Independent garages and tyre shops change car tyres all day, often with one fitter working alone. Low, stiff sidewalls and painted alloy rims make the job heavy and easy to spoil. These shops need a floor-standing tyre changer that frees both beads, holds and turns the wheel, guides the bead over the rim without marking it, helps with stiff tyres and inflates the finished wheel. The fitter's hands are busy, so the main functions are worked by foot. The machine is bolted to a concrete floor indoors, among water, tyre soap and grit.

We expect to sell 1,000 a year. The maker is a medium-sized garage-equipment firm. It has machining, welding, painting, sheet and tube work, and assembly. Regional suppliers offer forgings, castings, extrusions, mouldings, gears, springs, heat treatment, plating, hydraulics, pneumatics and electrical gear.

| Need | Target or limit |
|---|---|
| Rims held from outside | 12 to 20 inch |
| Rims held from inside | 13 to 20 inch |
| Largest tyre | 900 mm diameter, 280 mm wide |
| Wheel turning | 6 to 9 rpm, both ways; 1,000 Nm short peak |
| Force on sidewall to free a bead | at least 4.5 kN at 8 bar, anywhere in the stroke |
| Gap between tool and rim | 1 to 4 mm, upward and sideways, set by one control |
| Loading | tool moves clear of the largest wheel under power |
| Help with stiff tyres | 2 kN up and down at 8 bar, over 350 mm of height |
| Foot controls | 20 to 150 N |
| Base on the floor | within 600 x 900 mm |
| Height in any position | at most 2,400 mm |
| Mass | at most 320 kg |
| Inflation | limited to 4 bar or less |
| Supplies | air at 8 to 10 bar; 230 V, 16 A single-phase socket |
| Electrical safety | EN 60204-1 |
| Production cost | at most €1,800 |

**Design reasoning**

**What the wheel demands**

The largest tyre has a radius of 450 mm, so nothing fixed may stand closer than that to the turning axis at wheel height. I put the column's front face 500 mm behind the axis. The peak torque sets the other loads. I size for 1,100 Nm, which at the edge of a 17 inch rim, the smallest on which I expect very stiff tyres, is 1,100 / 0.216 = 5.1 kN sideways on the tool.

The base is a welded cabinet 400 mm wide, 770 mm deep and 520 mm high. It carries everything else, because a separate post for the helper would need a foot and floor anchors of its own. At 1,000 a year and €1,800, laser-cut sheet, bent panels and stock tube beat large castings, which need patterns and much more machining. Of the four sides, only the loaded right one is 6 mm plate. The left is open for assembly and closed by a 1 mm cover, which also saves mass.

**Turning slowly from one small motor**

A 1.1 kW, 1,400 rpm motor suits the socket. I need a ratio near 190. A worm alone would need 190 teeth, and at module 4 that is a 760 mm wheel, wider than the base. I use a V-belt of 190/56 = 3.4 to 1 and a 56-tooth wheel, which gives 1,400 / (3.39 x 56) = 7.4 rpm.

Rated motor torque is 7.5 Nm. With about 59% efficiency the table gets 7.5 x 190 x 0.59 = 840 Nm, and about 1,090 Nm at a brief 1.3 times rated torque. The worm's lead angle is 5.7 degrees. Running friction would not lock it, but the higher friction at rest should hold the table once it has stopped; that is to be tested. The wheel is bought with a throated bronze rim, which gives line contact with the worm.

At peak, the tooth force is 1,100 / 0.112 = 9.8 kN. On a 7 inch wide rim the tool's 5.1 kN acts some 560 mm above the worm. With bearings 148 mm apart, the upper one sees about 5.1 x 608/148 + 9.8 x 48/148 = 24 kN. Four ribs therefore tie its boss to the mounting posts. The housings are sand-cast A356; iron would weigh nearly three times as much.

**Holding every rim on centre**

Four separate cylinders would not centre a wheel. Instead, two 70 mm cylinders pull opposite slides together, and four links to a swivelling centre plate make all four jaws move equally. At 8 bar the pair closes with 2 x 3,534 mm² x 0.8 MPa = 5.7 kN.

Each jaw travels 150 mm, with its hook between 128 and 278 mm radius. A 20 inch rim is about 543 mm over its flange, and the hook's tip overhangs by 17 mm, so the hook must open to 289 mm. Rather than lengthen the cylinders, I give the jaw three seats on its carrier. The outer seat moves it 56 mm out; the inner one moves it 14 mm in for small rims held from inside. Jaws and carriers are investment cast, since their hooks and ridges would take long to mill.

**Freeing the bead**

Hydraulics would make the cylinder small but add a pump, a tank and cost. I stay with air and a swinging arm. The shoe's push has a lever of 538 mm about the pivot, and the rod's lever is 138 mm at the open end and 196 mm closed. A standard 160 mm cylinder with a 40 mm rod gives 15.1 kN at 8 bar, or only 3.9 kN at the open shoe. I make a 180 mm cylinder with a 20 mm rod: 25,133 mm² x 0.8 MPa = 20.1 kN, which leaves 5.1 kN at the open end and 7.3 kN closed. Its barrel is drawn aluminium tube and its ends are turned. The open shoe stands about 400 mm from the rubber pad, so a 280 mm tyre enters easily.

**A tool that gets out of the way and comes back**

A swinging arm would sweep a 500 mm arc to the side, where the helper works. A tilting column moves backward instead. An 80 mm cylinder, acting on a 136 mm lever at the start, tilts it 25.5 degrees about a 30 mm pin. The column's toe returns onto the cabinet as a fixed stop, so an arm left locked brings the head back to its setting. If the arm is unlocked it runs back too, and a rubber buffer catches it.

The arm slides 230 mm and the hexagon bar 320 mm. At full travel the middle of the head's lip is 406 mm below the lower guide. The bar, 36 mm across flats, then sees 5,100 x 406 / 4,860 = 426 MPa, so S355 would yield. I use 42CrMo4 bar, sold quenched and tempered to a yield strength of at least 650 MPa.

Clamp screws would need two operations and would set no gap. One button feeds two short cylinders instead. Each tilts a hardened plate until it bites, then carries the bar or arm on until the plate's pin has moved 2 mm in its slots. Plastic lines the head's sole and lip.

**Help for stiff tyres**

A tower on the cabinet holds an 80 x 400 mm cylinder and a 40 mm square rail. The carriage runs on greased bronze pads, adjustable for play. It carries a press block on jointed arms, a roller and a disc. The cylinder pulls down with 4,536 mm² x 0.8 MPa = 3.6 kN. At 600 mm from the rail the tilting load makes the pads rub, and I estimate 2.3 kN left at the tyre.

**Making and building it**

Plates are laser cut, and threaded holes and those narrower than the plate's thickness are drilled afterwards; bent panels keep one inside radius. Fits, threads and the earth point are masked before coating. Shafts and pins are turned, with a relief behind each outside thread. Sand and die castings get draft and machining stock. The gear housing's drawing must have the pattern maker add 3 mm fillets at the roots of its ribs and posts; the model doesn't have them yet. The hub's bore and the shoe boss's stop hole are finished after welding, when distortion is over. The bar's cap, its hood, the control box and the soap pot are moulded. Motor, switch, valves, the other cylinders, bearings, belt, air service unit and inflator are catalogue items.

The cabinet is welded and coated first. The tilt cylinder, closed gearbox, motor, belt and breaker cylinder enter from the left; pad and breaker arm follow from the right. The pedal unit slides in from the front. The table is built on the bench and lowered over the rotary air union. Column, tool arm, helper tower and helper arms follow, then tubes, wires, tests and covers.

**Against the brief**

- Rims: met by geometry, with hook radii of 128 to 334 mm over two seats, and 143 to 363 mm at the inside ridge. Grip at full torque is to be tested.
- Largest tyre: met. The nearest fixed obstacle, the helper tower, is 497 mm from the axis, and about 370 mm is free between the jaws and the raised head.
- Turning: 7.4 rpm, met. Torque is 1,090 Nm by calculation, to be tested.
- Bead force: 5.1 kN at the worst end by calculation, before friction; to be tested.
- Tool gap: 2 mm each way by geometry; the plates' bite is to be tested.
- Marking: only plastic meets the rim at head and shoe, but the jaws' bare steel teeth can mark painted rims. They need plastic covers, which aren't in the model yet.
- Loading: met only with the arm unlocked. The head ends about 150 mm behind the largest tyre. With the arm locked the need is missed; to cure that, the column's valve must also vent the arm's lock, which gives up the return to a locked setting.
- Helper: 400 mm of travel, met. Force is about 2.3 kN down. Upward the cylinder gives 5,027 mm² x 0.8 MPa = 4.0 kN, less rubbing and the arms' weight. Both are to be tested.
- Foot controls: met by calculation, to be measured at the pedals. Breaker and table pedals need an estimated 25 to 45 N. Against standard valve detents the column and jaw pedals would need only about 10 N, and a stray foot could open the jaws or tilt the column. Both valves therefore have 160 N detents, which may mean a special order. With levers of 27 mm at the valve and 170 mm at the pedal's tip, that takes 160 x 27/170 = 25 N.
- Base: 524 x 790 mm, met.
- Height: 2,010 mm upright and about 2,100 mm while tilting, met.
- Mass: not shown. The estimate is about 317 kg, only 1% under the 320 kg limit. With a fully round table it would be 325 kg. I kept the thicker guides and the housing ribs, and cut four flats on the table instead, midway between its slots and 235 mm from the axis. They take off 4 x 18,600 mm² x 14 mm of steel, or 8.2 kg, and leave the plate round the hub, which bends most, untouched. The result is so near the limit that the first machine must be weighed, and more steel cut away if it is over.
- Inflation: met, 3.5 bar limiter.
- Supplies: met. The bought cylinders and valves are rated for 10 bar, the breaker cylinder is designed for it, and the motor suits the socket.
- EN 60204-1: to be tested. Earth wires run to the cabinet, motor and switch.
- Water, soap and grit: not shown. A protection class for motor and switch must still be specified.
- Cost: not costed; the parts must be priced before release. Sheet and tube weldments, catalogue pneumatics and a single motor serve it.

The trade-offs remain. The shoe gets only 26 to 36% of the rod's pull. The locked bar slips at an estimated 2 kN downward; if the bead is measured to pull harder, the lock needs a larger cylinder. The upper bearing's peak load exceeds its static rating of about 16 kN, so one rated above 24 kN, such as a roller bearing of the same size that also takes upward thrust, must replace it before its life is tested. The bar spring ends only 8 mm from solid, where EN 13906-1 asks for about 44 mm over its 29 coils, so it must be redesigned. The tilted column needs about 0.7 m behind the cabinet, so the machine cannot stand against a wall. To keep anyone behind it from being crushed, ISO 13854 asks for a gap of 0.5 m, so the installation manual must have the machine anchored with 0.7 + 0.5 = 1.2 m free there, which costs floor space. Part of the strength case rests on hand sums.

design.py (build123d, millimetres) builds the pieces and their assembly, and ends with product, the parts list, where each made piece names the folder of its shop programs. Its other words: bodies: what moves as one, the first standing still; joins: how the copies of a body hold; joints: a tree, each at 0 in the pose drawn; stops: copies that meet at the end of a range; loops: pins that close a linkage; couples: gears, screws, belts and cables; followers: pushed along until they touch; springs: their two ends; cables: drawn only; order: each copy with the way it comes from, and how far; show: about six seconds of the product at work; stands: false if it is held, hung or bolted down; mounted: what a wall, door or bench holds; along: threaded on before the wire is fixed; yearly: how many are made in a year; spec: the ratings, loads, sizes and flows of such a product. Part 1 of 5:

FILE: design.py
"""Tyre changer with a tilting column and a helper arm."""
from math import acos, asin, atan, atan2, cos, degrees, hypot, pi, radians, sin, tan

from build123d import *


X, Y, Z = Vector(1, 0, 0), Vector(0, 1, 0), Vector(0, 0, 1)
PITCH = {4: 0.7, 5: 0.8, 6: 1, 8: 1.25, 10: 1.5, 12: 1.75, 14: 2, 16: 2, 20: 2.5}  # ISO coarse threads
HEXAGON = {6: (10, 4, 5.2), 8: (13, 5.3, 6.8), 10: (16, 6.4, 8.4), 12: (18, 7.5, 10.8), 16: (24, 10, 14.8), 20: (30, 12.5, 18)}  # flats, head, nut
WASHER = {8: (8.4, 16, 1.6), 16: (17, 30, 3), 20: (21, 37, 3)}  # ISO 7089
LARGE_WASHER = {5: (5.3, 15, 1), 10: (10.5, 30, 2.5), 12: (13, 37, 3), 20: (21, 60, 4)}  # ISO 7093
CLINCH = {5: (6.4, 8.7, 2), 6: (8.7, 11, 4)}  # shank, body, height
E_CLIP, SMALL_CLIP = (12, 23, 1.3, 10.2), (8, 16, 1, 6.5)  # DIN 6799 12 and 8

# Cabinet
WIDTH, DEPTH, HEIGHT = 400, 770, 520
FOOT_LENGTH, FOOT_WIDTH, FOOT_HEIGHT, FEET_Y = 524, 50, 20, (10, 750)
FLOOR, PANEL, SIDE, TOP, COVER, BOX_SHEET, FLANGE = 2, 3, 6, 6, 1, 5, 30  # thicknesses
HALF, FLOOR_Z = WIDTH / 2, FOOT_HEIGHT + FLOOR
WALL_HEIGHT = HEIGHT - TOP - FLOOR_Z
COVER_SCREWS = [(y, z) for y in (21, DEPTH - 21) for z in (90, 450)]
BOX_X, BOX_Y, BOX_WIDTH, BOX_TOP = 265, 180, 110, 510
PAD_Z, PAD_LENGTH, PAD_WIDTH, PAD_SCREW, PAD_SEAT = 270, 440, 112, 165, 14
LEVER_X, LEVER_Z, LEVER_LEAN, LEVER_THICK, LEVER_TIP, LEVER_BEVEL = 227, 235, 15, 8, 3, 18
POT_X, POT_Y, POT_Z, POT_SIZE, POT_SCREWS = 272, 415, 476, (56, 96), (-35, 35)
SERVICE_X, SERVICE_Z, SERVICE_SCREWS = -100, 400, (-62, 62)
TUBE_HOLE, CORD_HOLE, TOP_RIB, CROSS_RIB_Y = 250, (170, 50), 60, 572
GLAND, EARTH, FUSE, AIR_ENTRY = (120, 90), (60, 90), (150, 140), (-45, 480)  # on the rear panel

# Pedal unit
PEDALS_X, PEDAL_Y, PEDAL_Z, PEDAL_TRAVEL = (-129, -43, 43, 129), 70, 72, 9
PEDAL_THICK, PEDAL_HUB, PEDAL_REACH, HEEL, SPRING_ARM, TAIL = 18, 46, 170, 27, 45, 58
PEDAL_SHEET, BASE_SHEET, PEDAL_BASE, PEDAL_SHAFT = 3, 5, 315, 15
BASE_Z = FLOOR_Z + BASE_SHEET
PEDAL_SCREWS = [(x, z) for x in (-176, 176) for z in (70, 180)]
PEDAL_SPRINGS = [(PEDALS_X[2], PEDAL_Y - SPRING_ARM), (PEDALS_X[3], PEDAL_Y - SPRING_ARM), (PEDALS_X[3], PEDAL_Y + SPRING_ARM)]
PEDAL_SEAT = PEDAL_Z - PEDAL_THICK / 2 + 4
RETURN_SPRING = {"wire": 1.8, "outer": 14, "active_coils": 8, "free_length": 50, "fitted_length": PEDAL_SEAT - BASE_Z}
VALVE_Y, VALVE_FEET, VALVE_PORTS, VALVE_FOOT = 178, [(-7, 47), (7, 47)], (-28, -6, 16), 4
HEEL_FACE, VALVE_STROKES, SPOOL_STARTS = 7.2, (5, 10, 6), (0.3, 5)  # valves for column, jaws and breaker
VALVES_X = (PEDALS_X[0] + HEEL_FACE + 2.5, PEDALS_X[1] + HEEL_FACE + 2.5, PEDALS_X[2])
SWITCH_X, SWITCH_Z, SWITCH_CRANK, SWITCH_FEET, LINK_X = 80, 50, 18, [(0, -29), (0, 29)], 113  # the crank turns 30 degrees each way
LINK_Y = PEDAL_Y + TAIL
SWITCH_Y = LINK_Y + SWITCH_CRANK

# Drive
TABLE_Y, WORM_Z, MOTOR_X, MOTOR_Y, MOTOR_Z, BELT_X = 140, 405, -112, 284, 151.5, -138
MODULE, TEETH, WORM_D, WORM_LENGTH, BACKLASH, RIM = 4, 56, 40, 64, 0.4, 36  # worm DIN 3976 4 x 40, single start
LEAD_ANGLE = degrees(atan(MODULE / WORM_D))
LEAD = pi * MODULE
WHEEL_R = TEETH * MODULE / 2
CENTRES = WHEEL_R + WORM_D / 2
LARGE_PULLEY, SMALL_PULLEY, PULLEY_BORE, PULLEY_LENGTH = 190, 56, 19, 36  # SPZ grooves
POSTS = [(s * x, y) for x, y in ((85, -100), (105, 80), (34, 181)) for s in (-1, 1)]
RIB, RIB_Z = 11, 104  # they tie the upper bearing's boss to the four posts round it
JOINT_Z, ROOF_Z, BEARING_FACE, CAP_SCREWS = -40, 42, 88, [(a, b) for a in (-23, 23) for b in (-23, 23)]
POST_Z, GREASE_PLUGS, DOWELS = HEIGHT - TOP - WORM_Z, [(-90, -10), (90, -10), (0, 130)], [(-78, 134), (78, 134)]
MAIN_BEARING, WORM_BEARING, WORM_SEAL = (50, 80, 16), (25, 52, 16.25), (25, 35, 7)  # 6010, 30205 and DIN 3760
UPPER_BEARING_Z, WORM_SHOULDER, WORM_CAP, SHIM = POST_Z - 16.5, 68, 9, 0.5
WHEEL_BORE, WHEEL_HUB, HUB_BORE = 55, (-34, 31), 45
MOTOR_FEET = [(x, z) for x in (50, 150) for z in (-62.5, 62.5)]  # IEC frame 80
BRACKET_Y = MOTOR_Y + 80

# Table and jaws
TABLE_D, TABLE_Z, TABLE_THICK, TABLE_TURN, SLOT, TABLE_FLAT = 610, 712, 14, -52, 26, 235
UNDER_Z, HUB_Z, HUB_D, HUB_PILOT = TABLE_Z - TABLE_THICK, 610, 80, (70, 10)
JAW_SHUT, JAW_R, JAW_OPEN = 128, 166, 278  # radius of the hooks on their middle seat
CARRIER_HEIGHT, TONGUE, LINK_PIN, CROSS_PIN = 20, (-52, 34), 10, 90
JAW_SCREW, JAW_DOWEL, JAW_SEAT, JAW_TEETH = -30, -3, 8, (-8, 8)
SEATS, RIDGE = (-14, 0, 56), 29  # the jaws' seats: inner for 12 inch from inside, middle for 10 to 17 inch from outside, outer for 14 to 22 inch
CRANK, LINK, LINK_THICK, SLIDE_THICK, SLIDE_SHIM = 150, 175, 8, 16, 1
SLIDE_Z = UNDER_Z - 0.4 - SLIDE_THICK
TONGUE_DEPTH = TABLE_Z - SLIDE_Z - SLIDE_THICK - SLIDE_SHIM
LINK_Z = SLIDE_Z - 0.3 - LINK_THICK
STAR_Z = LINK_Z - 0.3 - LINK_THICK
SLEEVE = LINK_THICK + 0.6
STAR_TURN = degrees(acos((CRANK**2 + (JAW_R + LINK_PIN) ** 2 - LINK**2) / (2 * CRANK * (JAW_R + LINK_PIN))))
LINK_TURN = -degrees(asin(CRANK * sin(radians(STAR_TURN)) / LINK))
CLAMP_Z, CLAMP_SIDE, CLAMP = 615, 90, (70, 86, 2 * (JAW_OPEN - JAW_SHUT), 20, 24)  # bore, side, stroke, rod, cap
PISTON, EYE, EYE_PIN, CROSS_BAR = 24, 22, 16, 25
UNION_HEIGHT, UNION_BORE, UNION_SEALS, UNION_WAYS, UNION_PORT, UNION_STUD, UNION_FLAT = 40, 74, (7, 20, 33), (13.5, 26.5), 31, 49, 54.5

# Bead breaker
BREAKER_X, BREAKER_Y, BREAKER_Z, BREAKER_TURN, BREAKER_SWING = 320, 715, 295, -70.5, 45
BREAKER_ARM, ROD_ARM, SHOE_SKEW, SHOE_BOSS = 515, 210, -11.5, (90, 60, 28, 42)
SHOE_R, SHOE_THICK, SHOE_ARC, SHOE_TIP, SHOE_WAIST, SHOE_EDGE, SHOE_PIN = 300, 8, 46, -48, -96, -200, 50
LINER, LINER_WIDTH, LINER_ARC, LINER_SINK, SHOE_LAND, SHOE_BEVEL = 4, 60, 17, 0.6, 1.5, 30
PARK_POST, PARK_ARM, PARK_Z, PARK_HOOK = (215, 520), 95, 228.5, 6.5  # the posts of the spring that parks the arm
PARK_PIN, ANCHOR_HOLE, ANCHOR_SPIGOT, ANCHOR_LENGTH = 10, 8, 8, 27
PARK_RUN = Vector(BREAKER_X, BREAKER_Y) + Vector(polar(PARK_ARM, BREAKER_TURN)) - Vector(PARK_POST)
PARK_SPRING = {"wire": 3, "outer": 25, "active_coils": 36, "free_length": 155, "fitted_length": PARK_RUN.length + 2 * PARK_HOOK}
HANDLE_X, HANDLE_RISE, HANDLE_BEND, HANDLE_LENGTH, HANDLE_TURN, HANDLE_D = -84, 90, 22, 350, 45, 14
TRUNNION_X, TRUNNION_Y, BORE, BARREL_D, BREAKER_STROKE, BIG_PISTON = 150, 525, 180, 190, 133, 26
BARREL_TOP, PLUG, PLUG_SCREW, PLUG_SEAL, BIG_RING, TRUNNION_DEPTH = -14, 33, 11, 25, (172, 5), 28
MOUTH_D, MOUTH, PISTON_RING, PISTON_GROOVE, BAND = 182.5, 17, (171, 5), 17.5, (175, 4, 5.6)
ROD_BUSH, ROD_WIPER, ROD_SEAL_Z = (20, 23, 20), (20, 28, 5), -2
PISTON_Z = BARREL_TOP - PLUG - BREAKER_STROKE - BIG_PISTON
BARREL_END = PISTON_Z - PLUG
PIVOT_D, LUG, KNUCKLE = 30, 12, 80
FORK = KNUCKLE + 2 + 2 * LUG

# Column and tool arm
COLUMN_WIDTH, COLUMN_FRONT, COLUMN_BACK, COLUMN_FOOT, CHEEK = 100, 640, 780, 538, 8
PIVOT_Y, PIVOT_Z, TILT_PIN, TILT_BASE, TILT_CYLINDER, TILT_FORK = 740, 562, (600, 548), (700, 290), (80, 94, 60, 25, 24), 33
TILT_SPARE, TILT_ARM, TILT_FOOT = 4, hypot(TILT_PIN[0] - PIVOT_Y, TILT_PIN[1] - PIVOT_Z), hypot(TILT_BASE[0] - PIVOT_Y, TILT_BASE[1] - PIVOT_Z)
TILT_WAY = Vector(0, TILT_PIN[0] - TILT_BASE[0], TILT_PIN[1] - TILT_BASE[1])
TILT_ENDS = [degrees(acos((TILT_ARM**2 + TILT_FOOT**2 - (TILT_WAY.length + s) ** 2) / (2 * TILT_ARM * TILT_FOOT))) for s in (0, TILT_CYLINDER[2] - TILT_SPARE)]
TILT = TILT_ENDS[1] - TILT_ENDS[0]  # the cylinder's cushioned end stops the column, with its heel clear of the cabinet
ARM, ARM_Z, ARM_END, ARM_TRAVEL = 50, 1470, 888, 230
GUIDE_WIDTH, GUIDE_HEIGHT, GUIDE_FRONT, GUIDE_BACK, GUIDE_PLATE = 120, 80, 608, 826, 25
GIB_WIDTH, GIB_THICK, GIB_EAR, GIB_PLAY, GIB_SCREWS = 30, 6, 5, 0.05, (-9, 9)  # the bronze pads of arm and carriage
FRONT_GIBS, REAR_GIBS, RAIL_GIBS = {0: 0, 90: 12, 180: 30}, {0: 30, 90: 30, 180: 0, 270: 0}, {0: 12, 90: 12, 180: 0, 270: 0}  # each pad's side, and the length of the screws that set it
ARM_ROLLER = (10.2, 24, ARM + 1)
ARM_ROLLER_Z = -(ARM + ARM_ROLLER[1]) / 2
BAR, BAR_Y, BAR_TOP, HEAD_Z = 36, 240, 1993, 1258
SPIGOT, SPIGOT_SEAT = 32, 11  # two set screws in drilled seats keep the head from turning
UPRIGHT, UPRIGHT_FOOT, DECK, BUMPER = 60, 1280, 10, 12
ARM_TOP, ARM_START = ARM_Z + ARM / 2, BAR_Y + UPRIGHT / 2
DECK_SIZE, DECK_Y, HOOD_SCREWS, HOOD_HEIGHT = (72, 140), 16, (-20, 34), 122
LOCK, LOCK_HINGE, BAR_PUSH, ARM_PUSH, LOCK_PLAY, STAND_OFF, LOCK_RETURN = 12, -44, 58, 74, 0.6, 2, 45
LOCK_PIN, LOCK_PIN_LENGTH, LOCK_NOSE, LOCK_LUG = 4, 36, 24, 5  # the pin lies 1.5 d from each face of its plate
LOCK_LUGS_X = (-LOCK_NOSE / 2 - 0.5 - LOCK_LUG, LOCK_NOSE / 2 + 0.5)
LOCK_SIDE, LOCK_BODY, LOCK_ROD, LOCK_HOLES, LOCK_PORT = 64, 38, 5, 25, (9.7, 8)  # a G1/8 port and its height
BAR_BITE, ARM_BITE = (degrees(acos(w / hypot(w + LOCK_PLAY, LOCK)) - atan2(LOCK, w + LOCK_PLAY)) for w in (BAR, ARM))
LOCK_SHIFT = LOCK_HINGE * (cos(radians(BAR_BITE)) - 1)  # centres the window when the plate bites
LOCK_Z = ARM_TOP + DECK + LOCK_BODY + LOCK_ROD + 3 + LOCK / 2
LOCK_Y = GUIDE_BACK + GUIDE_PLATE + GIB_EAR + 2 + LOCK / 2
CAP_SKIRT, HANDLE_SCREWS, HANDLE_SEAT, BUTTON_Z, BUTTON_BORE, GRIP_Y = 56, (1343, 1482), 41, 1457, 20, 130
BAR_TRAVEL = BAR_TOP - CAP_SKIRT - ARM_TOP - HOOD_HEIGHT
BAR_SPRING = {"wire": 3.2, "outer": 54, "active_coils": 29, "free_length": 785, "fitted_length": BAR_TOP - LOCK_Z - LOCK / 2}
ARM_STOP, BUFFER, BUFFER_OUT = LOCK_Y + LOCK / 2 + 5, (30, 25, 20), 22  # the buffer's diameter, height and stud
BUFFER_Y = GUIDE_FRONT - GUIDE_PLATE - ARM_TRAVEL - BUFFER[1]
ARM_AIR, BAR_PLAY, BAR_GIB_Z = ARM_START + 25, 0.1, UPRIGHT_FOOT + 15
BUTTON_PORTS = (31, 37)
INFLATOR_Y, INFLATOR_Z, INFLATOR_SCREWS = 668, 1278, (4, 18)

# Helper
TOWER_LEFT, TOWER_RIGHT, TOWER_FRONT, TOWER_BACK, TOWER_FOOT, TOWER_TOP = 210, 335, 590, 785, 385, 1490
TOWER_SCREWS, HOSE_ENTRY, TOWER_AIR = (222, 323), (710, 438), (260, 655)
MOUNT_Y, MOUNT_BOLTS_Y, MOUNT_BOLT_X, MOUNT_BOLT_Z = (535, 770), (555, 720), 165, 440
RAIL, RAIL_X, RAIL_Y, CARRIAGE, CARRIAGE_Z = 40, 302, 644, 70, (725, 1025)
RAIL_SCREWS = [(-10, -10), (10, 10)]
LIFT_X, LIFT_Y, LIFT_CYLINDER, LIFT_HOLES = 272, 730, (80, 95, 400, 25, 52), [(x, y) for x in (-36, 36) for y in (-36, 36)]  # ISO 15552
LIFT_SPIGOT = (45, 4)
LIFT_ROD = PISTON + LIFT_CYLINDER[2] + LIFT_CYLINDER[4] + 46
LIFT_Z, HEAVY, SHELF = TOWER_FOOT + LUG + LIFT_CYLINDER[4] + LIFT_ROD + 10, 16, 40
REACH, BOSS, INNER_Z, OUTER_Z, DISC_ARM_Z, ROLLER_Z = 45, (56, KNUCKLE, 19.5, PIVOT_D), 966, 980, 783, 853
HINGE_X = RAIL_X + CARRIAGE / 2 + REACH
STRAIGHT, INNER_ARM, OUTER_ARM, DISC_ARM = 80, (40, 70, 250, 50), (40, 70, 640, 40), (40, 50, 550, 36)  # width, height, radius, angle
ARM_WALL, DISC_WALL = (5, 10), (6, 12)  # wall and corner
INNER_TURN, OUTER_TURN, DISC_TURN, DISC_TILT, BLOCK_TURN, ROLLER_TURN = -26, 216, -58, 12, 38, 226
SLEEVE_X, SLEEVE_Y, ROLLER_OUT, ROLLER_BACK, ROLLER_LENGTH = 444, 602, 248, 250, 122
DISC_D, DISC_HUB, POST_LENGTH, POST_FLAT = 252, 42, 120, 15
DISC_END = -POST_LENGTH - DISC_HUB - 1
CONTROL_SIZE, CONTROL_DEPTH, CONTROL_SCREWS, HAND_VALVE_SCREWS, HAND_LEVER = (130, 184), 42, [(-48, -72), (48, 72)], [(0, -34), (0, 30)], 52
BLOCK_WIDTH, BLOCK_SCREW, COLLAR = 48, 20, 38


# Features

def at(x=0, y=0, z=0, up=Z, along=None):
    """A place whose z points up, and whose x points along."""
    return Plane((x, y, z), x_dir=along or (Y if abs(Vector(up).X) > 0.9 else X), z_dir=up).location


def point(place, x=0, y=0, z=0):
    return list((place * Pos(x, y, z)).position)


def way(place, direction=Z):
    return list(Vector(point(place, *direction)) - place.position)


def polar(r, angle):
    return r * cos(radians(angle)), r * sin(radians(angle))


def outline(*corners, mode=Mode.ADD):
    """A polygon of corners (x, y); a third number rounds the corner, or chamfers it if negative."""
    points = []
    for k, corner in enumerate(corners):
        here, size = Vector(corner[:2]), sum(corner[2:])
        sides = [(Vector(corners[n % len(corners)][:2]) - here).normalized() for n in (k - 1, k + 1)]
        points += [here - side * size for side in sides] if size < 0 else [here]
    anticlockwise = sum(a.cross(b).Z for a, b in zip(points, points[1:] + points[:1])) > 0
    face = Face(Wire.make_polygon(points if anticlockwise else points[::-1]))
    for x, y, radius in (c for c in corners if sum(c[2:]) > 0):
        face = face.fillet_2d(radius, face.vertices().sort_by_distance((x, y, 0))[:1])
    add(face, mode=mode)


def mirrored(*corners):
    """The corners of one half, and those of the other across x = 0."""
    return [*corners, *[(-x, *rest) for x, *rest in corners[::-1]]]


def strip(thickness, radius, *path):
    """The section of a bent sheet, from the corners of its middle line."""
    ways = [(Vector(b) - Vector(a)).normalized() for a, b in zip(path, path[1:])]
    sides = {1: [], -1: []}
    for point, a, b in zip(path, ways[:1] + ways, ways + ways[-1:]):
        turn = a.cross(b).Z
        for side, corners in sides.items():
            p = Vector(point) + Z.cross(a + b) * (side * thickness / 2 / (1 + a.dot(b)))
            corners.append((p.X, p.Y, 0 if abs(turn) < 1e-6 else radius + thickness * (side * turn < 0)))
    outline(*sides[1], *sides[-1][::-1])


def holes(d, *places):
    with Locations(*places):
        Circle(d / 2, mode=Mode.SUBTRACT)


def box_section(width, height, wall, radius):
    RectangleRounded(width, height, radius)
    RectangleRounded(width - 2 * wall, height - 2 * wall, radius - wall, mode=Mode.SUBTRACT)


def turned(*corners, mode=Mode.ADD):
    """Revolves corners (radius, z) about z."""
    with BuildSketch(Plane.XZ) as section:
        outline(*corners)
    revolve(section.sketch, Axis.Z, mode=mode)


def rod(d, start, way, length, mode=Mode.ADD):
    add(Solid.make_cylinder(d / 2, length, Plane(start, z_dir=way)), mode=mode)


def brick(xs, ys, zs, mode=Mode.ADD):
    add(Solid.make_box(xs[1] - xs[0], ys[1] - ys[0], zs[1] - zs[0], Plane((xs[0], ys[0], zs[0]))), mode=mode)


def drill(d, start, way, depth):
    """A drilled hole with its 118 degree point."""
    rod(d, start, way, depth, Mode.SUBTRACT)
    add(Solid.make_cone(d / 2, 0, 0.3 * d, Plane(Vector(start) + way * depth, z_dir=way)), mode=Mode.SUBTRACT)


def tap(size, start, way, depth):
    """A blind thread, drilled three pitches deeper."""
    rod(size, start, way, depth, Mode.SUBTRACT)
    drill(size - PITCH[size], start, way, depth + 3 * PITCH[size])


def countersink(d, start, way):
    add(Solid.make_cone(d / 2, 0, d / 2, Plane(start, z_dir=way)), mode=Mode.SUBTRACT)


def blended(shape, height, radius):
    """Rounds the edges at the narrow end."""
    return shape.fillet(radius, shape.faces().sort_by(Axis.Z)[-1 if height > 0 else 0].edges()) if radius else shape


def drafted(size, radius, place, height, draft, mode=Mode.ADD, blend=0):
    """A rounded block that narrows away from its place, upward or downward."""
    less, sections = abs(height) * tan(radians(draft)), []
    for z, inset in ((0, 0), (height, less)):
        with BuildSketch(Plane(Vector(place) + Z * z)) as section:
            RectangleRounded(size[0] - 2 * inset, size[1] - 2 * inset, radius - inset)
        sections.append(section.sketch.wire())
    add(blended(Solid.make_loft(sections, ruled=True), height, blend), mode=mode)


def taper(d, place, height, draft, mode=Mode.ADD):
    """A round boss that narrows away from its place, upward or downward."""
    add(Solid.make_cone(d / 2, d / 2 - abs(height) * tan(radians(draft)), abs(height), Plane(place, z_dir=Z * height)), mode=mode)


def keyseat(d, key, z):
    """The seat of a DIN 6885 key (width, height, length, depth) on the +x side of a shaft."""
    with BuildSketch(Plane.YZ.offset(d / 2 - key[3])) as seat, Locations((0, z)):
        SlotOverall(key[2], key[0], rotation=90)
    extrude(seat.sketch, key[1], mode=Mode.SUBTRACT)


def keyway(d, key):
    brick((0, d / 2 + key[1] - key[3] + 0.3), (-key[0] / 2, key[0] / 2), (-200, 200), Mode.SUBTRACT)


def threaded_end(z, length, d=PIVOT_D, size=20, collar=2.5, lead=0):
    """Corners of a shoulder at z, a collar that tapers over the length of lead, a relief and a thread that runs upward."""
    r, root, collar, relief = size / 2, size / 2 - 0.7 * PITCH[size], z + collar, z + collar + 1.6 * PITCH[size]
    return (d / 2, z, -0.5), (r, z), (r, collar - lead), (root, collar), (root, relief), (r, relief), (r, z + length, -0.7 * PITCH[size]), (0, z + length)

# Cabinet

def end_panel():
    y = PANEL / 2
    with BuildSketch() as section:
        strip(PANEL, PANEL, (y - HALF, FLANGE), (y - HALF, y), (HALF - y, y), (HALF - y, FLANGE))
    extrude(section.sketch, WALL_HEIGHT)


def make_front_panel():
    with BuildPart() as part:
        end_panel()
        brick((-164, 164), (0, PANEL), (0, 170), Mode.SUBTRACT)
        for x, z in PEDAL_SCREWS:
            rod(CLINCH[6][0], (x, 0, z - FLOOR_Z), Y, PANEL, Mode.SUBTRACT)
        for y, z in COVER_SCREWS[:2]:
            rod(CLINCH[5][0], (-HALF, y, z - FLOOR_Z), X, PANEL, Mode.SUBTRACT)
    return part.part

def make_rear_panel():
    with BuildPart() as part:
        end_panel()
        for d, (x, z) in ((16.5, GLAND), (6.6, EARTH), (12.5, FUSE), (14, AIR_ENTRY), *[(7, (SERVICE_X + x, SERVICE_Z)) for x in SERVICE_SCREWS]):
            rod(d, (-x, 0, z - FLOOR_Z), Y, PANEL, Mode.SUBTRACT)
        for y, z in COVER_SCREWS[:2]:
            rod(CLINCH[5][0], (HALF, y, z - FLOOR_Z), -X, PANEL, Mode.SUBTRACT)
    return part.part


def make_side_panel():
    with BuildPart() as part:
        with BuildSketch():
            outline((FLANGE, FLOOR_Z), (DEPTH - FLANGE, FLOOR_Z), (DEPTH - FLANGE, HEIGHT - TOP), (FLANGE, HEIGHT - TOP))
            with Locations((TRUNNION_Y + 6, BREAKER_Z)):
                SlotOverall(50, 30, mode=Mode.SUBTRACT)  # for the breaker's rod
            holes(11, *[(y, MOUNT_BOLT_Z) for y in MOUNT_BOLTS_Y])
            holes(6, *[(POT_Y + y, POT_Z - 22) for y in POT_SCREWS])
        extrude(amount=SIDE)
    return part.part


def make_left_cover():
    with BuildPart() as part:
        with BuildSketch():
            outline((9, FLOOR_Z, 5), (DEPTH - 9, FLOOR_Z, 5), (DEPTH - 9, HEIGHT - 3, 5), (9, HEIGHT - 3, 5))
            holes(7, *COVER_SCREWS)
            with Locations((MOTOR_Y + 240, 250)), GridLocations(20, 300, 10, 2):
                SlotOverall(80, 6, rotation=90, mode=Mode.SUBTRACT)  # cooling air, in below and out above
        extrude(amount=COVER)
    return part.part


def make_top_plate():
    with BuildPart() as part:
        with BuildSketch():
            outline(*mirrored((HALF, 0, 8), (HALF, DEPTH, 8)))
            holes(72, (0, TABLE_Y))
            holes(11, *[(x, TABLE_Y + y) for x, y in POSTS])
            holes(6, (-UNION_STUD, TABLE_Y), (UNION_STUD, TABLE_Y))
            holes(13.5, *[(MOUNT_BOLT_X, y) for y in MOUNT_BOLTS_Y])
            holes(20, (0, TUBE_HOLE))  # air tubes
            with Locations((0, TILT_PIN[0] + 25)):
                RectangleRounded(40, 86, 10, mode=Mode.SUBTRACT)  # for the tilt rod
        extrude(amount=TOP)
    return part.part


def top_rib(length):
    with BuildPart() as part:
        Box(length, TOP_RIB, SIDE, align=(Align.CENTER, Align.MAX, Align.MIN))
    return part.part


def make_top_rail():  # carries the top plate over the open side
    return top_rib(DEPTH - 2 * FLANGE)


def make_cross_rib():  # under the column's toes
    return top_rib(WIDTH - 2 * SIDE)


def make_floor_plate():
    front, back = BOX_Y - BOX_WIDTH / 2, BOX_Y + BOX_WIDTH / 2
    with BuildPart() as part:
        with BuildSketch():
            outline((-HALF, 0, 8), (HALF, 0, 8), (HALF, front), (BOX_X, front, 8), (BOX_X, back, 8), (HALF, back), (HALF, DEPTH, 8), (-HALF, DEPTH, 8))
        extrude(amount=FLOOR)
    return part.part


def make_foot():
    t = 3
    x, y = (FOOT_WIDTH - t) / 2, FOOT_HEIGHT - t / 2
    with BuildPart() as part:
        with BuildSketch():
            strip(t, t, (-x, 0), (-x, y), (x, y), (x, 0))
        extrude(amount=FOOT_LENGTH / 2, both=True)
        for side in (-1, 1):
            rod(12, (0, FOOT_HEIGHT, side * (FOOT_LENGTH / 2 - 30)), -Y, t, Mode.SUBTRACT)  # for M10 floor anchors
    return part.part


def make_pad_box():
    x, y = BOX_X - BOX_SHEET / 2, (BOX_WIDTH - BOX_SHEET) / 2
    with BuildPart() as part:
        with BuildSketch():
            strip(BOX_SHEET, 1.5 * BOX_SHEET, (HALF, -y), (x, -y), (x, y), (HALF, y))
        extrude(amount=BOX_TOP - PANEL - FLOOR_Z)
        with BuildSketch(Plane.XZ), Locations((LEVER_X, LEVER_Z + 26 - FLOOR_Z)):
            RectangleRounded(29, 52, 3)
        extrude(amount=BOX_WIDTH, mode=Mode.SUBTRACT)
        for z in (-PAD_SCREW, PAD_SCREW):
            rod(5, (BOX_X, 0, PAD_Z + z - FLOOR_Z), -X, BOX_SHEET, Mode.SUBTRACT)
    return part.part


def make_pad_box_cap():
    with BuildPart() as part:
        with BuildSketch():
            outline((HALF, -BOX_WIDTH / 2), (BOX_X, -BOX_WIDTH / 2, 2.5 * BOX_SHEET), (BOX_X, BOX_WIDTH / 2, 2.5 * BOX_SHEET), (HALF, BOX_WIDTH / 2))
            with Locations(((HALF + BOX_X) / 2 - 2, 0)):
                RectangleRounded(48, 90, 3, mode=Mode.SUBTRACT)
        extrude(amount=PANEL)
    return part.part


def make_tyre_pad():
    end = PAD_LENGTH / 2
    with BuildPart() as part:
        with BuildSketch(Plane.YZ):
            outline(*mirrored((end, 0), (end - 2, 25, 5), (end - 105, 25, 5), (end - 120, 14, 5)))
        extrude(amount=PAD_WIDTH / 2, both=True)
        drafted((PAD_WIDTH, PAD_LENGTH), 22, (0, 0, 0), 26, 4, Mode.INTERSECT)
        with BuildSketch(Plane.XY.offset(21)):
            for side in (-1, 1):
                for step, length in ((-38, 36), (-19, 70), (19, 70), (38, 36)):
                    with Locations(Pos(0, side * PAD_SCREW) * Rot(0, 0, 45 * side) * Pos(step, 0)):
                        SlotOverall(length, 9, rotation=90)
        extrude(amount=5, mode=Mode.SUBTRACT)
        for y in (-PAD_SCREW, PAD_SCREW):
            rod(6, (0, y, 0), Z, 25, Mode.SUBTRACT)
            rod(18, (0, y, PAD_SEAT), Z, 15, Mode.SUBTRACT)
    return part.part


def lever_blank():
    length, tip, width = 385, polar(55, -10), 26
    with BuildPart() as part:
        with BuildSketch():
            strip(LEVER_THICK, 30, (0, 0), (length, 0), (length + tip[0], tip[1]))
        extrude(amount=width / 2, both=True)
        across = part.edges().filter_by(lambda e: abs(e.length - LEVER_THICK) < 0.01).sort_by(Axis.X)
        fillet(across[:2] + across[-2:], 11)
    return part.part


def make_tyre_lever():  # its straight end is bevelled
    y = LEVER_THICK / 2 - LEVER_TIP
    with BuildPart() as part:
        add(lever_blank())
        with BuildSketch():
            outline((0, y), (0, y - LEVER_THICK), (LEVER_THICK / tan(radians(LEVER_BEVEL)), y - LEVER_THICK))
        extrude(amount=20, both=True, mode=Mode.SUBTRACT)
    return part.part


def make_pot_bracket():
    t = 2
    with BuildPart() as part:
        with BuildSketch():
            strip(t, t, (t / 2, -35), (t / 2, -t / 2), (POT_X - HALF + POT_SIZE[0] / 2 + 8, -t / 2))
        extrude(amount=POT_SIZE[1] / 2 + 8, both=True)
        with BuildSketch(Plane.XZ), Locations((POT_X - HALF, 0)):
            RectangleRounded(POT_SIZE[0] + 1, POT_SIZE[1] + 1, 8)
        extrude(amount=t, mode=Mode.SUBTRACT)
        for z in POT_SCREWS:
            rod(6.6, (0, -22, z), X, t, Mode.SUBTRACT)
    return part.part


def make_soap_pot():
    wall, depth = 2, 90
    with BuildPart() as part:
        drafted(POT_SIZE, 8, (0, 0, 0), -depth, 1.5, blend=1.5 + wall)
        drafted([s + 10 for s in POT_SIZE], 12, (0, 0, wall), -wall, 1.5)
        drafted([s - 2 * wall for s in POT_SIZE], 8 - wall, (0, 0, wall), -depth, 1.5, Mode.SUBTRACT, 1.5)
    return part.part


def make_pot_lid():
    with BuildPart() as part:
        drafted([s + 10 for s in POT_SIZE], 12, (0, 0, 0), 2, 2)
        drafted([s - 4.6 for s in POT_SIZE], 6, (0, 0, 0), -6, 2)
        drafted([s - 8 for s in POT_SIZE], 4.5, (0, 0, -6), 6, 2, Mode.SUBTRACT, 0.8)
    return part.part


def lug(reach, radius, hole, thickness):
    """An eye at the origin whose foot lies at x = -reach."""
    with BuildPart() as part:
        with BuildSketch():
            Circle(radius)
            Rectangle(reach, 2 * radius, align=(Align.MAX, Align.CENTER))
            holes(hole, (0, 0))
        extrude(amount=thickness)
    return part.part


# Pedal unit

def make_pedal_plate():
    t, top, half = PEDAL_SHEET, 213 - FLOOR_Z, 186
    swing = (PEDAL_Y + t) * tan(radians(PEDAL_TRAVEL)) + PEDAL_THICK / 2 / cos(radians(PEDAL_TRAVEL))
    with BuildPart() as part:
        with BuildSketch():
            strip(t, t, (-t / 2, 0), (-t / 2, top - t / 2), (-65, top - t / 2))
        extrude(amount=half, both=True)
        fillet(part.edges().filter_by(Axis.Y).group_by(Axis.X)[0], 15)
        for x in PEDALS_X:  # the windows' edges stop the pedals; those for jaws and table also lift
            lift = swing if x in PEDALS_X[1::2] else PEDAL_THICK / 2
            brick((-t, 0), (PEDAL_Z - FLOOR_Z - swing, PEDAL_Z - FLOOR_Z + lift), (x - 24, x + 24), Mode.SUBTRACT)
        for x, z in PEDAL_SCREWS:
            rod(7, (0, z - FLOOR_Z, x), -X, t, Mode.SUBTRACT)
    return part.part


def make_pedal_base():
    t, x = BASE_SHEET, (PEDAL_BASE - BASE_SHEET) / 2
    with BuildPart() as part:
        with BuildSketch():
            strip(t, t, (-x, 68), (-x, t / 2), (x, t / 2), (x, 68))
        extrude(amount=-VALVE_Y - 62)
        rod(PEDAL_SHAFT + 0.4, (-HALF, PEDAL_Z - FLOOR_Z, -PEDAL_Y), X, WIDTH, Mode.SUBTRACT)
        rod(12, (0, SWITCH_Z - FLOOR_Z, -LINK_Y), X, HALF, Mode.SUBTRACT)  # for the link screw and its key
        for u, v in PEDAL_SPRINGS:
            rod(6, (u, 0, -v), Y, t, Mode.SUBTRACT)
        for u, v in [(p + a, VALVE_Y + b) for p in VALVES_X for a, b in VALVE_FEET] + [(SWITCH_X + a, SWITCH_Y + b) for a, b in SWITCH_FEET]:
            rod(4, (u, 0, -v), Y, t, Mode.SUBTRACT)
    return part.part


def pedal_casting():
    half, tread = PEDAL_THICK / 2, PEDAL_REACH - 46
    with BuildPart() as part:
        for way in (-1, 1):
            drafted((45, 92), 4, (0, -tread, 0), way * half, 2)
            drafted((22, 148), 3, (0, -8, 0), way * half, 2)
            drafted((PEDAL_HUB, 28), 3, (0, 0, 0), way * 13, 2)
        drafted((16, 14), 3, (0, 0, 0), -HEEL - 7, 2)
        drafted((35, 80), 4, (0, -tread, -half), PEDAL_THICK - 6, 4, Mode.SUBTRACT, 2)
        for y in (-SPRING_ARM, SPRING_ARM):
            taper(16, (0, y, -half), 4, 5, Mode.SUBTRACT)
        with BuildSketch(Plane.YZ), Locations((-tread, half)), GridLocations(11, 1, 7, 1):
            outline(*mirrored((1.5, -1.2), (3.5, 1)))
        extrude(amount=25, both=True, mode=Mode.SUBTRACT)
    return part.part


def make_pedal():
    with BuildPart() as part:
        add(pedal_casting())
        rod(PEDAL_SHAFT + 0.2, (-PEDAL_HUB, 0, 0), X, 2 * PEDAL_HUB, Mode.SUBTRACT)
        for y, z in ((TAIL, 0), (0, -HEEL)):
            rod(5, (-20, y, z), X, 40, Mode.SUBTRACT)  # for the screw that works switch or valve
    return part.part


def clipped_pin(d, span):
    """A pin with a groove for an E-clip on each side of the span."""
    r, root, z = d / 2, E_CLIP[0] / 2, span / 2 + 0.5
    end = [(r, z), (root, z), (root, z + 1.35), (r, z + 1.35), (r, z + 4.5, -0.5), (0, z + 4.5)]
    with BuildPart() as part:
        turned(*end, *[(a, -b, *c) for a, b, *c in end[::-1]])
    return part.part


def make_pedal_shaft():
    return clipped_pin(PEDAL_SHAFT, PEDAL_BASE)


def ring(inner, outer, length):
    with BuildPart() as part:
        turned((inner / 2, 0), (outer / 2, 0), (outer / 2, length), (inner / 2, length))
    return part.part


def make_spacer():
    return ring(17, 20, PEDALS_X[1] - PEDALS_X[0] - PEDAL_HUB - 0.6)


def coil(spring):
    return ring(spring["outer"] - 2 * spring["wire"], spring["outer"], spring["fitted_length"])


def flat_link(length, width, thickness, first, second):
    with BuildPart() as part:
        with BuildSketch():
            with Locations((length / 2, 0)):
                SlotCenterToCenter(length, width)
            holes(first, (0, 0))
            holes(second, (length, 0))
        extrude(amount=thickness)
    return part.part


def make_switch_link():
    return flat_link(PEDAL_Z - SWITCH_Z, 14, 4, 6.1, 6.1)


# Drive

PULLEY_KEY, WHEEL_KEY, TABLE_KEY = (6, 6, 28, 3.5), (16, 10, 63, 6), (14, 9, 80, 5.5)
PULLEY_SEAT, SEAL_END, DOWEL_SLOT = -MOTOR_X, BEARING_FACE + WORM_CAP + 3, 3
WORM_SEAT, MAIN_SEAT, MAIN_BORE = WORM_BEARING[0] + 0.02, MAIN_BEARING[0] + 0.02, MAIN_BEARING[1] - 0.02  # press fits


def footprint(z, height, draft):
    """The outer shape that gear housing and gear cover share."""
    taper(258, (0, 0, z), height, draft)
    drafted((2 * BEARING_FACE + 7, 90), 8, (0, CENTRES - 3, z), height, draft)


def housing_outside():
    with BuildPart() as part:
        footprint(JOINT_Z, ROOF_Z - JOINT_Z, 1.5)
        turned((0, ROOF_Z - 1), (60, ROOF_Z - 1), (60, ROOF_Z), (52, ROOF_Z, 5), (50.5, POST_Z), (0, POST_Z))
        for x, y in POSTS:
            taper(27, (x, y, JOINT_Z), POST_Z - JOINT_Z, 1.2)
        for x, y in POSTS[:4]:
            with Locations(Rot(0, 0, degrees(atan2(y, x)))):
                drafted((hypot(x, y), RIB), 4, (hypot(x, y) / 2, 0, ROOF_Z - 1), RIB_Z - ROOF_Z + 1, 1.2, blend=2)
        for x, y in POSTS[4:]:
            drafted((25, 16), 3, (x, y - 8, JOINT_Z), ROOF_Z - JOINT_Z, 1.2)  # a web to the wall, which leaves no thin wedge of sand
    return part.part


def housing_inside():
    with BuildPart() as part:
        taper(247, (0, 0, JOINT_Z), ROOF_Z - JOINT_Z - 8, 1.5)
        drafted((134, 90), 8, (0, CENTRES - 13, JOINT_Z), ROOF_Z - JOINT_Z - 8, 1.5)
        fillet(part.faces().sort_by(Axis.Z)[-1].edges(), 4)
        taper(74, (0, 0, ROOF_Z - 8), POST_Z - ROOF_Z + 8, 2)
    return part.part


def make_gear_housing():  # packed with grease through the three plugs
    with BuildPart() as part:
        add(housing_outside())
        add(housing_inside(), mode=Mode.SUBTRACT)
        rod(MAIN_BORE, (0, 0, POST_Z), -Z, MAIN_BEARING[2] + 1.5, Mode.SUBTRACT)
        rod(WORM_BEARING[1], (-100, CENTRES, 0), X, 200, Mode.SUBTRACT)
        for side in (-1, 1):
            rod(78, (side * BEARING_FACE, CENTRES, 0), X * side, 10, Mode.SUBTRACT)
            for y, z in CAP_SCREWS:
                tap(6, (side * BEARING_FACE, CENTRES + y, z), -X * side, 12)
        for x, y in POSTS:
            tap(10, (x, y, POST_Z), -Z, 22)
            tap(8, (x, y, JOINT_Z), Z, 18)
        for x, y in GREASE_PLUGS:
            rod(10, (x, y, ROOF_Z), -Z, 8, Mode.SUBTRACT)
        for x, y in DOWELS:
            rod(6, (x, y, JOINT_Z), Z, 8, Mode.SUBTRACT)
            drill(5.8, (x, y, JOINT_Z), Z, 9)
    return part.part


def cover_casting():
    with BuildPart() as part:
        footprint(0, 10, 3)
        turned((0, 9), (60, 9), (60, 10), (52, 10, 5), (50.5, 26), (0, 26))
        for x, y in POSTS:
            taper(27, (x, y, 0), 10, 3)
    return part.part


def bearing_cap(*middle):
    spigot = BEARING_FACE + SHIM - WORM_SHOULDER - WORM_BEARING[2] - 0.05
    with BuildPart() as part:
        turned((38, WORM_CAP, -0.5), (38, 0), (25.95, 0), (25.95, -spigot, -0.5), (22, -spigot), (22, 0), *middle)
        for x, y in CAP_SCREWS:
            rod(6.6, (x, y, 0), Z, WORM_CAP, Mode.SUBTRACT)
    return part.part


def make_gear_cover():
    with BuildPart() as part:
        add(cover_casting())
        rod(MAIN_BEARING[1], (0, 0, 0), Z, MAIN_BEARING[2], Mode.SUBTRACT)
        rod(70, (0, 0, 0), Z, MAIN_BEARING[2] + 2, Mode.SUBTRACT)
        for x, y in POSTS:
            rod(9, (x, y, 0), Z, 10, Mode.SUBTRACT)
        rod(6, (*DOWELS[0], 0), Z, 10, Mode.SUBTRACT)
        with BuildSketch(), Locations(DOWELS[1]):
            SlotCenterToCenter(DOWEL_SLOT, 6)  # the second dowel only sets the cover's angle
        extrude(amount=10, mode=Mode.SUBTRACT)
    return part.part


def make_worm_cap():
    seal, floor = WORM_SEAL[1] / 2, WORM_CAP - WORM_SEAL[2]
    return bearing_cap((14, 0), (14, floor), (seal, floor), (seal, WORM_CAP))


def make_blind_cap():
    return bearing_cap((0, 0), (0, WORM_CAP))


def make_worm_shim():  # its thickness is picked to leave the worm 0.1 of end play
    with BuildPart() as part:
        with BuildSketch():
            Circle(38)
            holes(WORM_BEARING[1] + 0.6, (0, 0))
            holes(6.6, *CAP_SCREWS)
        extrude(amount=SHIM)
    return part.part


def worm_blank():
    tip, neck, half, seat, end = WORM_D / 2 + MODULE, WORM_ROOT - 0.1, WORM_LENGTH / 2, WORM_SEAT / 2, WORM_SHOULDER + WORM_BEARING[2]
    with BuildPart() as part:
        turned((0, -end), (seat, -end, -1), (seat, -WORM_SHOULDER), (neck, -WORM_SHOULDER), (neck, -half - 4), (tip, -half), (tip, half), (neck, half + 4),
               (neck, WORM_SHOULDER), (seat, WORM_SHOULDER), (seat, SEAL_END), (12, SEAL_END + 2), (12, PULLEY_SEAT), (PULLEY_BORE / 2 - 0.015, PULLEY_SEAT),
               (PULLEY_BORE / 2 - 0.015, PULLEY_SEAT + PULLEY_LENGTH, -1), (0, PULLEY_SEAT + PULLEY_LENGTH))
    return part.part


WORM_ROOT = WORM_D / 2 - 1.25 * MODULE
WORM_GAP = LEAD / 2 - 2.5 * MODULE * tan(radians(20))  # the groove's width at its root


def make_worm():
    r, flank = WORM_ROOT + 2.5 * MODULE, 2.5 * MODULE * tan(radians(20))
    with BuildSketch(Plane.XZ) as gap:
        outline((WORM_ROOT, -WORM_GAP / 2), (r, -WORM_GAP / 2 - flank), (r, WORM_GAP / 2 + flank), (WORM_ROOT, WORM_GAP / 2))
    groove = sweep(gap.sketch, Helix(LEAD, LEAD, WORM_D / 2), is_frenet=True)
    with BuildPart() as part:
        add(worm_blank())
        for turn in range(-4, 4):
            add(Pos(0, 0, turn * LEAD) * groove, mode=Mode.SUBTRACT)
        keyseat(PULLEY_BORE, PULLEY_KEY, PULLEY_SEAT + PULLEY_LENGTH / 2)
    return part.part


SHAFT_TOP = UNDER_Z - 2 - WORM_Z
WHEEL_KEY_Z, TABLE_KEY_Z = sum(WHEEL_HUB) / 2, SHAFT_TOP - 42.5


def make_output_shaft():  # groove for a DIN 471 55 circlip
    groove = WHEEL_HUB[1] + 0.2
    seat, foot, wheel, hub = MAIN_SEAT / 2, JOINT_Z - MAIN_BEARING[2], WHEEL_BORE / 2 + 0.025, HUB_BORE / 2 - 0.02
    with BuildPart() as part:
        turned((0, foot), (seat, foot, -1), (seat, JOINT_Z), (30, JOINT_Z, -1), (30, WHEEL_HUB[0]), (wheel, WHEEL_HUB[0]), (wheel, groove), (26, groove),
               (26, groove + 2.15), (wheel, groove + 2.15), (wheel, groove + 5), (27.3, groove + 6), (27.3, UPPER_BEARING_Z), (seat, UPPER_BEARING_Z), (seat, POST_Z),
               (24.9, POST_Z + 1), (24.9, HUB_Z - WORM_Z), (hub, HUB_Z - WORM_Z, 1), (hub, SHAFT_TOP, -1), (0, SHAFT_TOP))
        keyseat(WHEEL_BORE, WHEEL_KEY, WHEEL_KEY_Z)
        keyseat(HUB_BORE, TABLE_KEY, TABLE_KEY_Z)
        tap(12, (0, 0, SHAFT_TOP), -Z, 25)
    return part.part


def pulley(d):
    r, z = d / 2 + 2, MOTOR_X - BELT_X
    with BuildPart() as part:
        turned((PULLEY_BORE / 2, 0, -0.5), (20, 0, -0.5), (20, z - 9), (r, z - 9, -0.5), (r, z - 4.85), (r - 11, z - 1.4), (r - 11, z + 1.4), (r, z + 4.85), (r, z + 9, -0.5),
               (20, z + 9), (20, PULLEY_LENGTH, -0.5), (PULLEY_BORE / 2, PULLEY_LENGTH, -0.5))
        keyway(PULLEY_BORE, PULLEY_KEY)
        rod(6, (0, 0, 7), Y, 25, Mode.SUBTRACT)
    return part.part


def make_large_pulley():
    return pulley(LARGE_PULLEY)


def make_small_pulley():
    return pulley(SMALL_PULLEY)

def make_motor_bracket():  # the slots set the belt's tension
    with BuildPart() as part:
        with BuildSketch():
            outline((-95, FLOOR_Z), (HALF - SIDE, FLOOR_Z), (HALF - SIDE, 160), (70, 245, 10), (-95, 245, 10))
            with Locations(*[(MOTOR_X + x, MOTOR_Z + z) for x, z in MOTOR_FEET]):
                SlotOverall(30, 9, rotation=90, mode=Mode.SUBTRACT)
            holes(20, CORD_HOLE)
        extrude(amount=SIDE)
    return part.part

# Table

def make_table():
    with BuildPart() as part:
        with BuildSketch():
            Circle(TABLE_D / 2)
            with PolarLocations(TABLE_FLAT + 50, 4, 45):
                Rectangle(100, TABLE_D, mode=Mode.SUBTRACT)  # flats between the slots, to save mass
            with PolarLocations(JAW_SHUT + TONGUE[0] + 150, 4):
                SlotOverall(300, SLOT, mode=Mode.SUBTRACT)
            holes(HUB_PILOT[0] + 0.2, (0, 0))
        extrude(amount=TABLE_THICK)
    return part.part


def hub_blank(bore):  # a pilot for the table, and a groove for a DIN 471 80 circlip
    r, clip, top, (pilot, rise), mouth = HUB_D / 2 - 0.15, STAR_Z - 0.3 - HUB_Z, UNDER_Z - HUB_Z, HUB_PILOT, (HUB_BORE - bore) / 2
    with BuildPart() as part:
        turned((bore / 2, 0, -1 - mouth), (r, 0, -1), (r, clip - 2.65), (38.25, clip - 2.65), (38.25, clip), (r, clip), (r, LINK_Z - HUB_Z), (50, LINK_Z - HUB_Z), (50, top),
               (pilot / 2, top), (pilot / 2, top + rise, -1), (30, top + rise), (30, top), (bore / 2, top, -0.5 - mouth))
    return part.part


def make_hub():
    with BuildPart() as part:
        add(hub_blank(HUB_BORE))
        keyway(HUB_BORE, TABLE_KEY)
    return part.part


def make_centre_washer():
    with BuildPart() as part:
        rod(59, (0, 0, 0), Z, 12)
        rod(13, (0, 0, 0), Z, 12, Mode.SUBTRACT)
        countersink(26.9, (0, 0, 12), -Z)
    return part.part


def make_centre_plate():
    tip = CRANK + 40
    with BuildPart() as part:
        with BuildSketch():
            outline(*[corner for a in range(0, 360, 90) for corner in ((*polar(tip, a), 17), (*polar(68, a + 45), 60))])
            holes(HUB_D + 0.1, (0, 0))
            holes(16.3, *[polar(CRANK, a) for a in range(0, 360, 90)])
        extrude(amount=LINK_THICK)
    return part.part


def make_link():
    with BuildPart() as part:
        add(flat_link(LINK, 30, LINK_THICK, 10.5, 16.3))
        countersink(22.4, (0, 0, LINK_THICK), -Z)
    return part.part


def make_crank_pin():
    with BuildPart() as part:
        with BuildSketch(Plane.XY.offset(SLEEVE)):
            RegularPolygon(12, 6, major_radius=False)
        extrude(amount=4)
        turned((0, 0), (8, 0, -0.3), (8, SLEEVE), (0, SLEEVE))
        rod(10, (0, 0, 0), Z, 2 * SLEEVE, Mode.SUBTRACT)
    return part.part


def make_link_sleeve():
    with BuildPart() as part:
        turned((5.25, 0), (8, 0, -0.3), (8, SLEEVE), (12, SLEEVE), (12, SLEEVE + 2.5), (5.25, SLEEVE + 2.5))
    return part.part


def slide(end, width):
    with BuildPart() as part:
        with BuildSketch():
            outline((JAW_SCREW - 18, -width / 2, 4), (end, -width / 2, 4), (end, width / 2, 4), (JAW_SCREW - 18, width / 2, 4))
            holes(10.5, (LINK_PIN, 0), (JAW_SCREW, 0))
        extrude(amount=SLIDE_THICK)
        countersink(22.4, (JAW_SCREW, 0, 0), Z)
    return part.part


def make_slide():
    return slide(TONGUE[1], 44)


def make_driven_slide():
    return slide(CROSS_PIN + 26, 80)


def make_slide_shim():  # picked from 0.5 to 2 to suit the rolled plate, so that the slide runs with 0.4 of play
    with BuildPart() as part:
        with BuildSketch():
            with Locations((sum(TONGUE) / 2, 0)):
                SlotOverall(TONGUE[1] - TONGUE[0] - 2, SLOT - 2.6)
            holes(10.5, (LINK_PIN, 0), (JAW_SCREW, 0))
        extrude(amount=SLIDE_SHIM)
    return part.part


BRACKET_TUBE, BRACKET_END = (40, 70, 4, 6), 20


def make_slide_bracket():
    with BuildPart() as part:
        with BuildSketch():
            box_section(*BRACKET_TUBE)
        extrude(amount=SLIDE_Z - CLAMP_Z + BRACKET_END)
        rod(CROSS_BAR + 0.2, (0, -40, BRACKET_END), Y, 80, Mode.SUBTRACT)
    return part.part


CLIP_Y = CLAMP_SIDE + 10.5


def make_cross_bar():  # grooves for DIN 6799 12 clips
    r = EYE_PIN / 2 - 0.02
    end = [(CROSS_BAR / 2, CLAMP_SIDE - 10.5), (r, CLAMP_SIDE - 10.5), (r, CLIP_Y), (6, CLIP_Y), (6, CLIP_Y + 1.35), (r, CLIP_Y + 1.35), (r, CLIP_Y + 5, -1), (0, CLIP_Y + 5)]
    with BuildPart() as part:
        turned(*end, *[(a, -b, *c) for a, b, *c in end[::-1]])
    return part.part


def carrier_casting():
    with BuildPart() as part:
        with BuildSketch(Plane.XZ):
            outline((-92, 0), (92, 0), (92, 5), (80, CARRIER_HEIGHT, 15), (-64, CARRIER_HEIGHT), (-92, 4))
        extrude(amount=17, both=True)
        with BuildSketch():
            RectangleRounded(192, 46, 8)
        extrude(amount=4)
        with BuildSketch(), Locations((sum(TONGUE) / 2, 0)):
            SlotOverall(TONGUE[1] - TONGUE[0], SLOT - 0.6)
        extrude(amount=-TONGUE_DEPTH)
    return part.part


def make_carrier():  # a thread and a dowel hole for each of the jaw's seats
    with BuildPart() as part:
        add(carrier_casting())
        rod(10, (LINK_PIN, 0, -20), Z, 50, Mode.SUBTRACT)
        for seat in SEATS:
            rod(10, (JAW_SCREW + seat, 0, -20), Z, 50, Mode.SUBTRACT)
            drill(10.2, (JAW_DOWEL + seat, 0, CARRIER_HEIGHT), -Z, 10)
    return part.part


def jaw_casting():  # the hook grips a rim from outside, the ridge on its back from inside
    with BuildPart() as part:
        with BuildSketch(Plane.XZ):
            outline((-63, 0), (RIDGE - 6, 0), (RIDGE - 6, 32, 2), (RIDGE, 38, 1), (RIDGE - 7, 42, 2), (15, 46, 3), (13, 56, 6), (-2, 61, 6), (-17, 60, 1), (-15, 56, 1), (1, 46, 2), (-4, 40, 3), (-63, 3))
        extrude(amount=25, both=True)
        with BuildSketch(Plane.YZ):
            outline(*mirrored((16, 0), (17, 14, 10), (25, 30, 8), (25, 50, 8), (17, 63)))
        extrude(amount=70, both=True, mode=Mode.INTERSECT)
    return part.part


TOOTH_GAPS = (-22, 0, 44), (RIDGE - 2, RIDGE + 6, 31)  # the gaps leave teeth that bite in the rim


def make_jaw():
    with BuildPart() as part:
        add(jaw_casting())
        rod(11, (JAW_SCREW, 0, 0), Z, JAW_SEAT, Mode.SUBTRACT)
        rod(17.5, (JAW_SCREW, 0, JAW_SEAT), Z, 30, Mode.SUBTRACT)
        rod(10, (JAW_DOWEL, 0, 0), Z, 11, Mode.SUBTRACT)
        drill(9.8, (JAW_DOWEL, 0, 0), Z, 12)
        for front, back, floor in TOOTH_GAPS:
            with BuildSketch(Plane.XY.offset(floor)), Locations(*[((front + back) / 2, y) for y in JAW_TEETH]):
                SlotCenterToCenter(back - front, 6)
            extrude(amount=25, mode=Mode.SUBTRACT)
    return part.part


UNION_TOP = UNION_HEIGHT + 22


def union_blank():
    r, side = UNION_BORE / 2 - 0.15, []
    for z, width, depth in sorted([(z, 3.4, 1.95) for z in UNION_SEALS] + [(z, 4, 1.5) for z in UNION_WAYS]):
        side += [(r, z - width / 2), (r - depth, z - width / 2), (r - depth, z + width / 2), (r, z + width / 2)]
    with BuildPart() as part:
        turned((24.95, 1), (r, 1, -1), *side, (r, UNION_HEIGHT + 0.3), (44, UNION_HEIGHT + 0.3), (44, UNION_TOP, -1), (24.95, UNION_TOP))
    return part.part


def make_union_core():  # two air ways between three O-rings
    with BuildPart() as part:
        add(union_blank())
        for side, z in zip((-1, 1), UNION_WAYS):
            drill(5, (side * UNION_PORT, 0, UNION_TOP), -Z, UNION_TOP - z + 2)
            rod(6, (side * UNION_PORT, 0, UNION_TOP), -Z, 8, Mode.SUBTRACT)
            rod(3, (side * UNION_PORT, 0, z), X * side, 10, Mode.SUBTRACT)
        rod(6, (0, 0, UNION_TOP - 10), Y, 50, Mode.SUBTRACT)
    return part.part


def ring_blank():  # the ports open into shallow reliefs, so that the O-rings pass them unharmed
    r = UNION_BORE / 2
    reliefs = [corner for z in UNION_WAYS[::-1] for corner in ((r, z + 3.7), (r + 0.6, z + 2), (r + 0.6, z - 2), (r, z - 3.7))]
    with BuildPart() as part:
        turned((r, 0, -0.5), (56, 0), (56, UNION_HEIGHT, -1), (r + 1, UNION_HEIGHT), (r, UNION_HEIGHT - 3), *reliefs)
    return part.part


def make_union_ring():  # it floats on the core's O-rings; two studs in wide holes only keep it from turning
    with BuildPart() as part:
        add(ring_blank())
        brick((UNION_FLAT, 60), (-30, 30), (0, UNION_HEIGHT), Mode.SUBTRACT)
        for side, z in zip((-1, 1), UNION_WAYS):
            drill(8, (0, side * UNION_STUD, 0), Z, 13)
            tap(6, (UNION_FLAT, 0, z), -X, 7)
            rod(3, (0, 0, z), X, UNION_FLAT, Mode.SUBTRACT)
    return part.part
